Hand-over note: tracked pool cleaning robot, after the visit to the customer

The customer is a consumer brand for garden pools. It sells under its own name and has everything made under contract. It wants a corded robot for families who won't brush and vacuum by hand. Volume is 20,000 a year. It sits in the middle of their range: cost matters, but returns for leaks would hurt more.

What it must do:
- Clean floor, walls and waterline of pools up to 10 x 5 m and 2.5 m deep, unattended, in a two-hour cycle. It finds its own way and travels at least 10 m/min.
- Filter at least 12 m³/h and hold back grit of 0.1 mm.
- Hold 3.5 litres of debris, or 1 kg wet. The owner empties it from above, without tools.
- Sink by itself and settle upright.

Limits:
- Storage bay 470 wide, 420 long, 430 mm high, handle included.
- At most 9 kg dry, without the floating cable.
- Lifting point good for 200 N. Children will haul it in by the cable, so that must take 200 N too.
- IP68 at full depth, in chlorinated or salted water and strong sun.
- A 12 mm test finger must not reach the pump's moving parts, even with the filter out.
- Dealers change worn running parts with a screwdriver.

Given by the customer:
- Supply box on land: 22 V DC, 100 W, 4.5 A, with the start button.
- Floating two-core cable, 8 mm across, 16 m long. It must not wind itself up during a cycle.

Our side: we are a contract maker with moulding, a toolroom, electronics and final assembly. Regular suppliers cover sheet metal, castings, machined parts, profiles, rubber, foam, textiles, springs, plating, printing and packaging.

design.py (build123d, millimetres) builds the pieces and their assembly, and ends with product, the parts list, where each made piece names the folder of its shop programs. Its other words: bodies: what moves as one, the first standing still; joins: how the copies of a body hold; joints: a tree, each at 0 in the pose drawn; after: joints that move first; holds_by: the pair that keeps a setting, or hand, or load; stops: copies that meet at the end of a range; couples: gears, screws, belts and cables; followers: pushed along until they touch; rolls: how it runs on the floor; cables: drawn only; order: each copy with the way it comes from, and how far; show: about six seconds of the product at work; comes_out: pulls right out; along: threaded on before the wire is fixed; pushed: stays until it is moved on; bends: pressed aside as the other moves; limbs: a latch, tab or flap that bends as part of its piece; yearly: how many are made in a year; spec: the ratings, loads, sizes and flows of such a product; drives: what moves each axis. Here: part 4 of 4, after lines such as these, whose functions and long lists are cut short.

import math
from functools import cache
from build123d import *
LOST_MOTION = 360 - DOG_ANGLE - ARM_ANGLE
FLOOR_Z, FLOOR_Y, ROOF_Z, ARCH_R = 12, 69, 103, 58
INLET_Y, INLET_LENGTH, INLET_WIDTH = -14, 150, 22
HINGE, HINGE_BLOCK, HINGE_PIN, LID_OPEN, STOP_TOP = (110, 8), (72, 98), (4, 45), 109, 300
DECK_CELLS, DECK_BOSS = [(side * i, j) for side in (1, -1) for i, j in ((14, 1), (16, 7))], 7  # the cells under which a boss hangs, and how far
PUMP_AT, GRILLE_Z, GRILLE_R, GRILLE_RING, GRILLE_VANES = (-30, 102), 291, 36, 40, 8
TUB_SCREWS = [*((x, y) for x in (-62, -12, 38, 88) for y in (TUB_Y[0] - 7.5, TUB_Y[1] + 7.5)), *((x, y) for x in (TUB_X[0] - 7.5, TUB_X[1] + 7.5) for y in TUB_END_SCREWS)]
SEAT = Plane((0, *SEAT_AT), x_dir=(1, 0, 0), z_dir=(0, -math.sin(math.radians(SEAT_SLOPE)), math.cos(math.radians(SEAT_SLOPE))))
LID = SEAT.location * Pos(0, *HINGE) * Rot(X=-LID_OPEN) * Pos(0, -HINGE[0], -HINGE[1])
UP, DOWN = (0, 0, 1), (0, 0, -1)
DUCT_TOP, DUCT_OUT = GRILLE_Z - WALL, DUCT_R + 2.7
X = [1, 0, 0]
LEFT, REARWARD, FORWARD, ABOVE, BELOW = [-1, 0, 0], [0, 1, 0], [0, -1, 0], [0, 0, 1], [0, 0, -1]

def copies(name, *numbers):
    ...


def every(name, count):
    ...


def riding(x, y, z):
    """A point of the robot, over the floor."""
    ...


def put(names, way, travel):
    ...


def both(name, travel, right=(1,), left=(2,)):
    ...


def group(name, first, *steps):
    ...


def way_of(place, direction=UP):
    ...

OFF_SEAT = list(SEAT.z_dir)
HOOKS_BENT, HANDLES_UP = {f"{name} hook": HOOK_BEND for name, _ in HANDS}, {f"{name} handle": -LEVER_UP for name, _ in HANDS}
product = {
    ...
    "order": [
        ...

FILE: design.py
        group("motor block", "Motor tub-1", {"put": ["@gear motor"], "path": [[-72, 0, 0], [0, 0, 120]]}, put(every("Motor screw", 4), X, 25),
              put("Carrier O-ring-1", X, 60),  # it is laid greased in the collar, and the taper of the carrier's spigot opens it
              put("@carrier", X, 65), put(every("Carrier screw", 2), X, 15),
              put("Cover seal-1", ABOVE, 10), put("@cover", ABOVE, 100), put(every("Tub screw", len(TUB_SCREWS)), ABOVE, 15), put("Impeller-1", ABOVE, 20), put("Impeller screw-1", ABOVE, 15),
              put("Pump cover-1", ABOVE, 40), put(every("Duct screw", 4), ABOVE, 15), put("Duct seal-1", ABOVE, 60),
              put("Pinion-1", X, 12), put("Pinion washer-1", X, 5), put("Pinion screw-1", X, 10)),
        group("front roller", "Roller tube-1", put("Middle brush-1", X, 250), put("Right brush-1", X, 80), put("Left brush-1", LEFT, 80), *both("Roller plug", 25)),
        group("rear roller", "Roller tube-2", *both("Rear brush", 165), put("Roller plug-3", LEFT, 25)),
        group("right side", "Right support-1", put(every("Bush", 2), LEFT, 35)),
        group("left side", "Left support-1", put(every("Long bush", 2), X, 45)),
        group("handle", "Handle bottom-1", put("Handle top-1", ABOVE, 40)),
        group("strain relief", "Strain relief-1", put("Strain relief-2", LEFT, 10), *both("Clamp screw", 12)),
        group("top", "Shell-1", put("@strain relief", BELOW, 25), put(every("Relief screw", 2), BELOW, 12),
              put("Deck-1", ABOVE, 20), put(every("Deck screw", len(DECK_CELLS)), BELOW, 15), put("@handle", ABOVE, 30), put(every("Handle screw", 4), BELOW, 15)),
        group("lid", "Lid-1", put("Latch-1", way_of(LID, DOWN), 20), put(every("Latch screw", 2), way_of(LID, DOWN), 10)),
        group("basket top", "Top mesh-1", put("Basket top-1", OFF_SEAT, 10)),
        group("basket", ["Front mesh-1", "Rear mesh-1", *every("Side mesh", 2)], put("Basket-1", BELOW, 260), put("Inlet flap-1", ABOVE, 240),
              {"put": ["@basket top"], "path": [list(SEAT.y_dir * -0.6), list(SEAT.z_dir * 20)]}, *both("Top pin", 16),
              *both("Basket handle", 10), *both("Lever washer", 5), *both("Lever screw", 12)),
        group("swivel", ["Slip ring-1", "Slip rotor-1"], put("Swivel half-1", REARWARD, 70), put("Swivel half-2", FORWARD, 70), put("Cable plug-1", REARWARD, 15)),
        {"put": ["Chassis-1"]},
        put(["Drain flap-1", *every("Skirt", 2)], BELOW, 15),
        put("Throat seal-1", ABOVE, 15),
        put("Ballast-1", ABOVE, 200),
        put(every("Ballast screw", 2), ABOVE, 15),
        put(every("Float", 2), ABOVE, 60),
        put(every("Float washer", 2), ABOVE, 50),
        put(every("Float screw", 2), ABOVE, 60),
        {"put": ["@motor block"], "path": [[0, 0, 0.1], [-17, 0, 0], [0, 0, 140]]},
        put(every("Foot screw", 4), BELOW, 20),
        put("Block plug-1", ABOVE, 15),
        put("@top", ABOVE, 170),
        put(every("Post screw", 2), ABOVE, 50),
        put(every("Tower screw", 2), BELOW, 100),
        put("Idler sleeve-1", X, 15),
        put("Idler-1", X, 15),
        put("Geared plug-1", X, 40),
        put("@right side", X, 45),
        put([*every("Support screw", 4), "Idler screw-1"], X, 15),
        put(["@front roller"], LEFT, 400),
        put(["@rear roller"], LEFT, 400),
        put("@left side", LEFT, 45),
        put(copies("Support screw", 5, 6, 7, 8), LEFT, 15),
        *both("Pulley", 25, (1, 2, 3), (4, 5, 6)),
        put(every("Wheel", 2), X, 30),
        put(every("Free wheel", 2), LEFT, 30),
        put(["Free hub-1", "Clutch hub-1"], LEFT, 20),
        *both("Track", 35),
        *both("Wheel disc", 10, (1, 3), (2, 4)),
        *both("Wheel screw", 15, (1, 3), (2, 4)),
        put("Right cover-1", X, 15),
        put("Left cover-1", LEFT, 15),
        *both("Cover screw", 15, (1, 2, 3, 4), (5, 6, 7, 8)),
        put("Grille-1", ABOVE, 15),
        put("@lid", ABOVE, 30),
        *both("Hinge pin", 50),
        put("@basket", ABOVE, 300),  # it is lowered by its raised handles, which are then folded to lock it
        put("@swivel", LEFT, 20),
    ],
    "show": [
        {"move": {"lid": LID_OPEN, **HOOKS_BENT}, "seconds": 0.9},
        {"move": dict.fromkeys(HOOKS_BENT, 0), "seconds": 0.1},
        {"move": {"rear roller": 360, "impeller": 2880}, "seconds": 1.4, "steady": True},
        {"move": {"rear roller": 360 - LOST_MOTION, "impeller": 5280}, "seconds": 1.2, "steady": True},  # the left track waits
        {"move": {"rear roller": -180, "impeller": 7200}, "seconds": 1, "steady": True},
        {"move": HOOKS_BENT, "seconds": 0.1},
        {"move": {"lid": 0, **dict.fromkeys(HOOKS_BENT, 0)}, "seconds": 0.9},
        {"move": HANDLES_UP, "seconds": 0.4},
        {"move": {"basket": 240}, "seconds": 1},
    ],
    "spec": {
        "grams": 7700,
        "volts": 22, "watts": 100, "ip": 68,
        "flows": [{"of": "water", "bar": 0.05, "in": riding(0, INLET_Y, FLOOR_Z + 3), "out": riding(PUMP_AT[0] + 14, PUMP_AT[1], DUCT_TOP - 8)}],
        "loads": [{"on": "Handle bottom-1", "newtons": 200, "way": ABOVE}, *({"on": half, "newtons": 100, "way": ABOVE} for half in every("Strain relief", 2)),
                  {"joint": "rear roller", "newton_metres": 2.7}],
    },
}
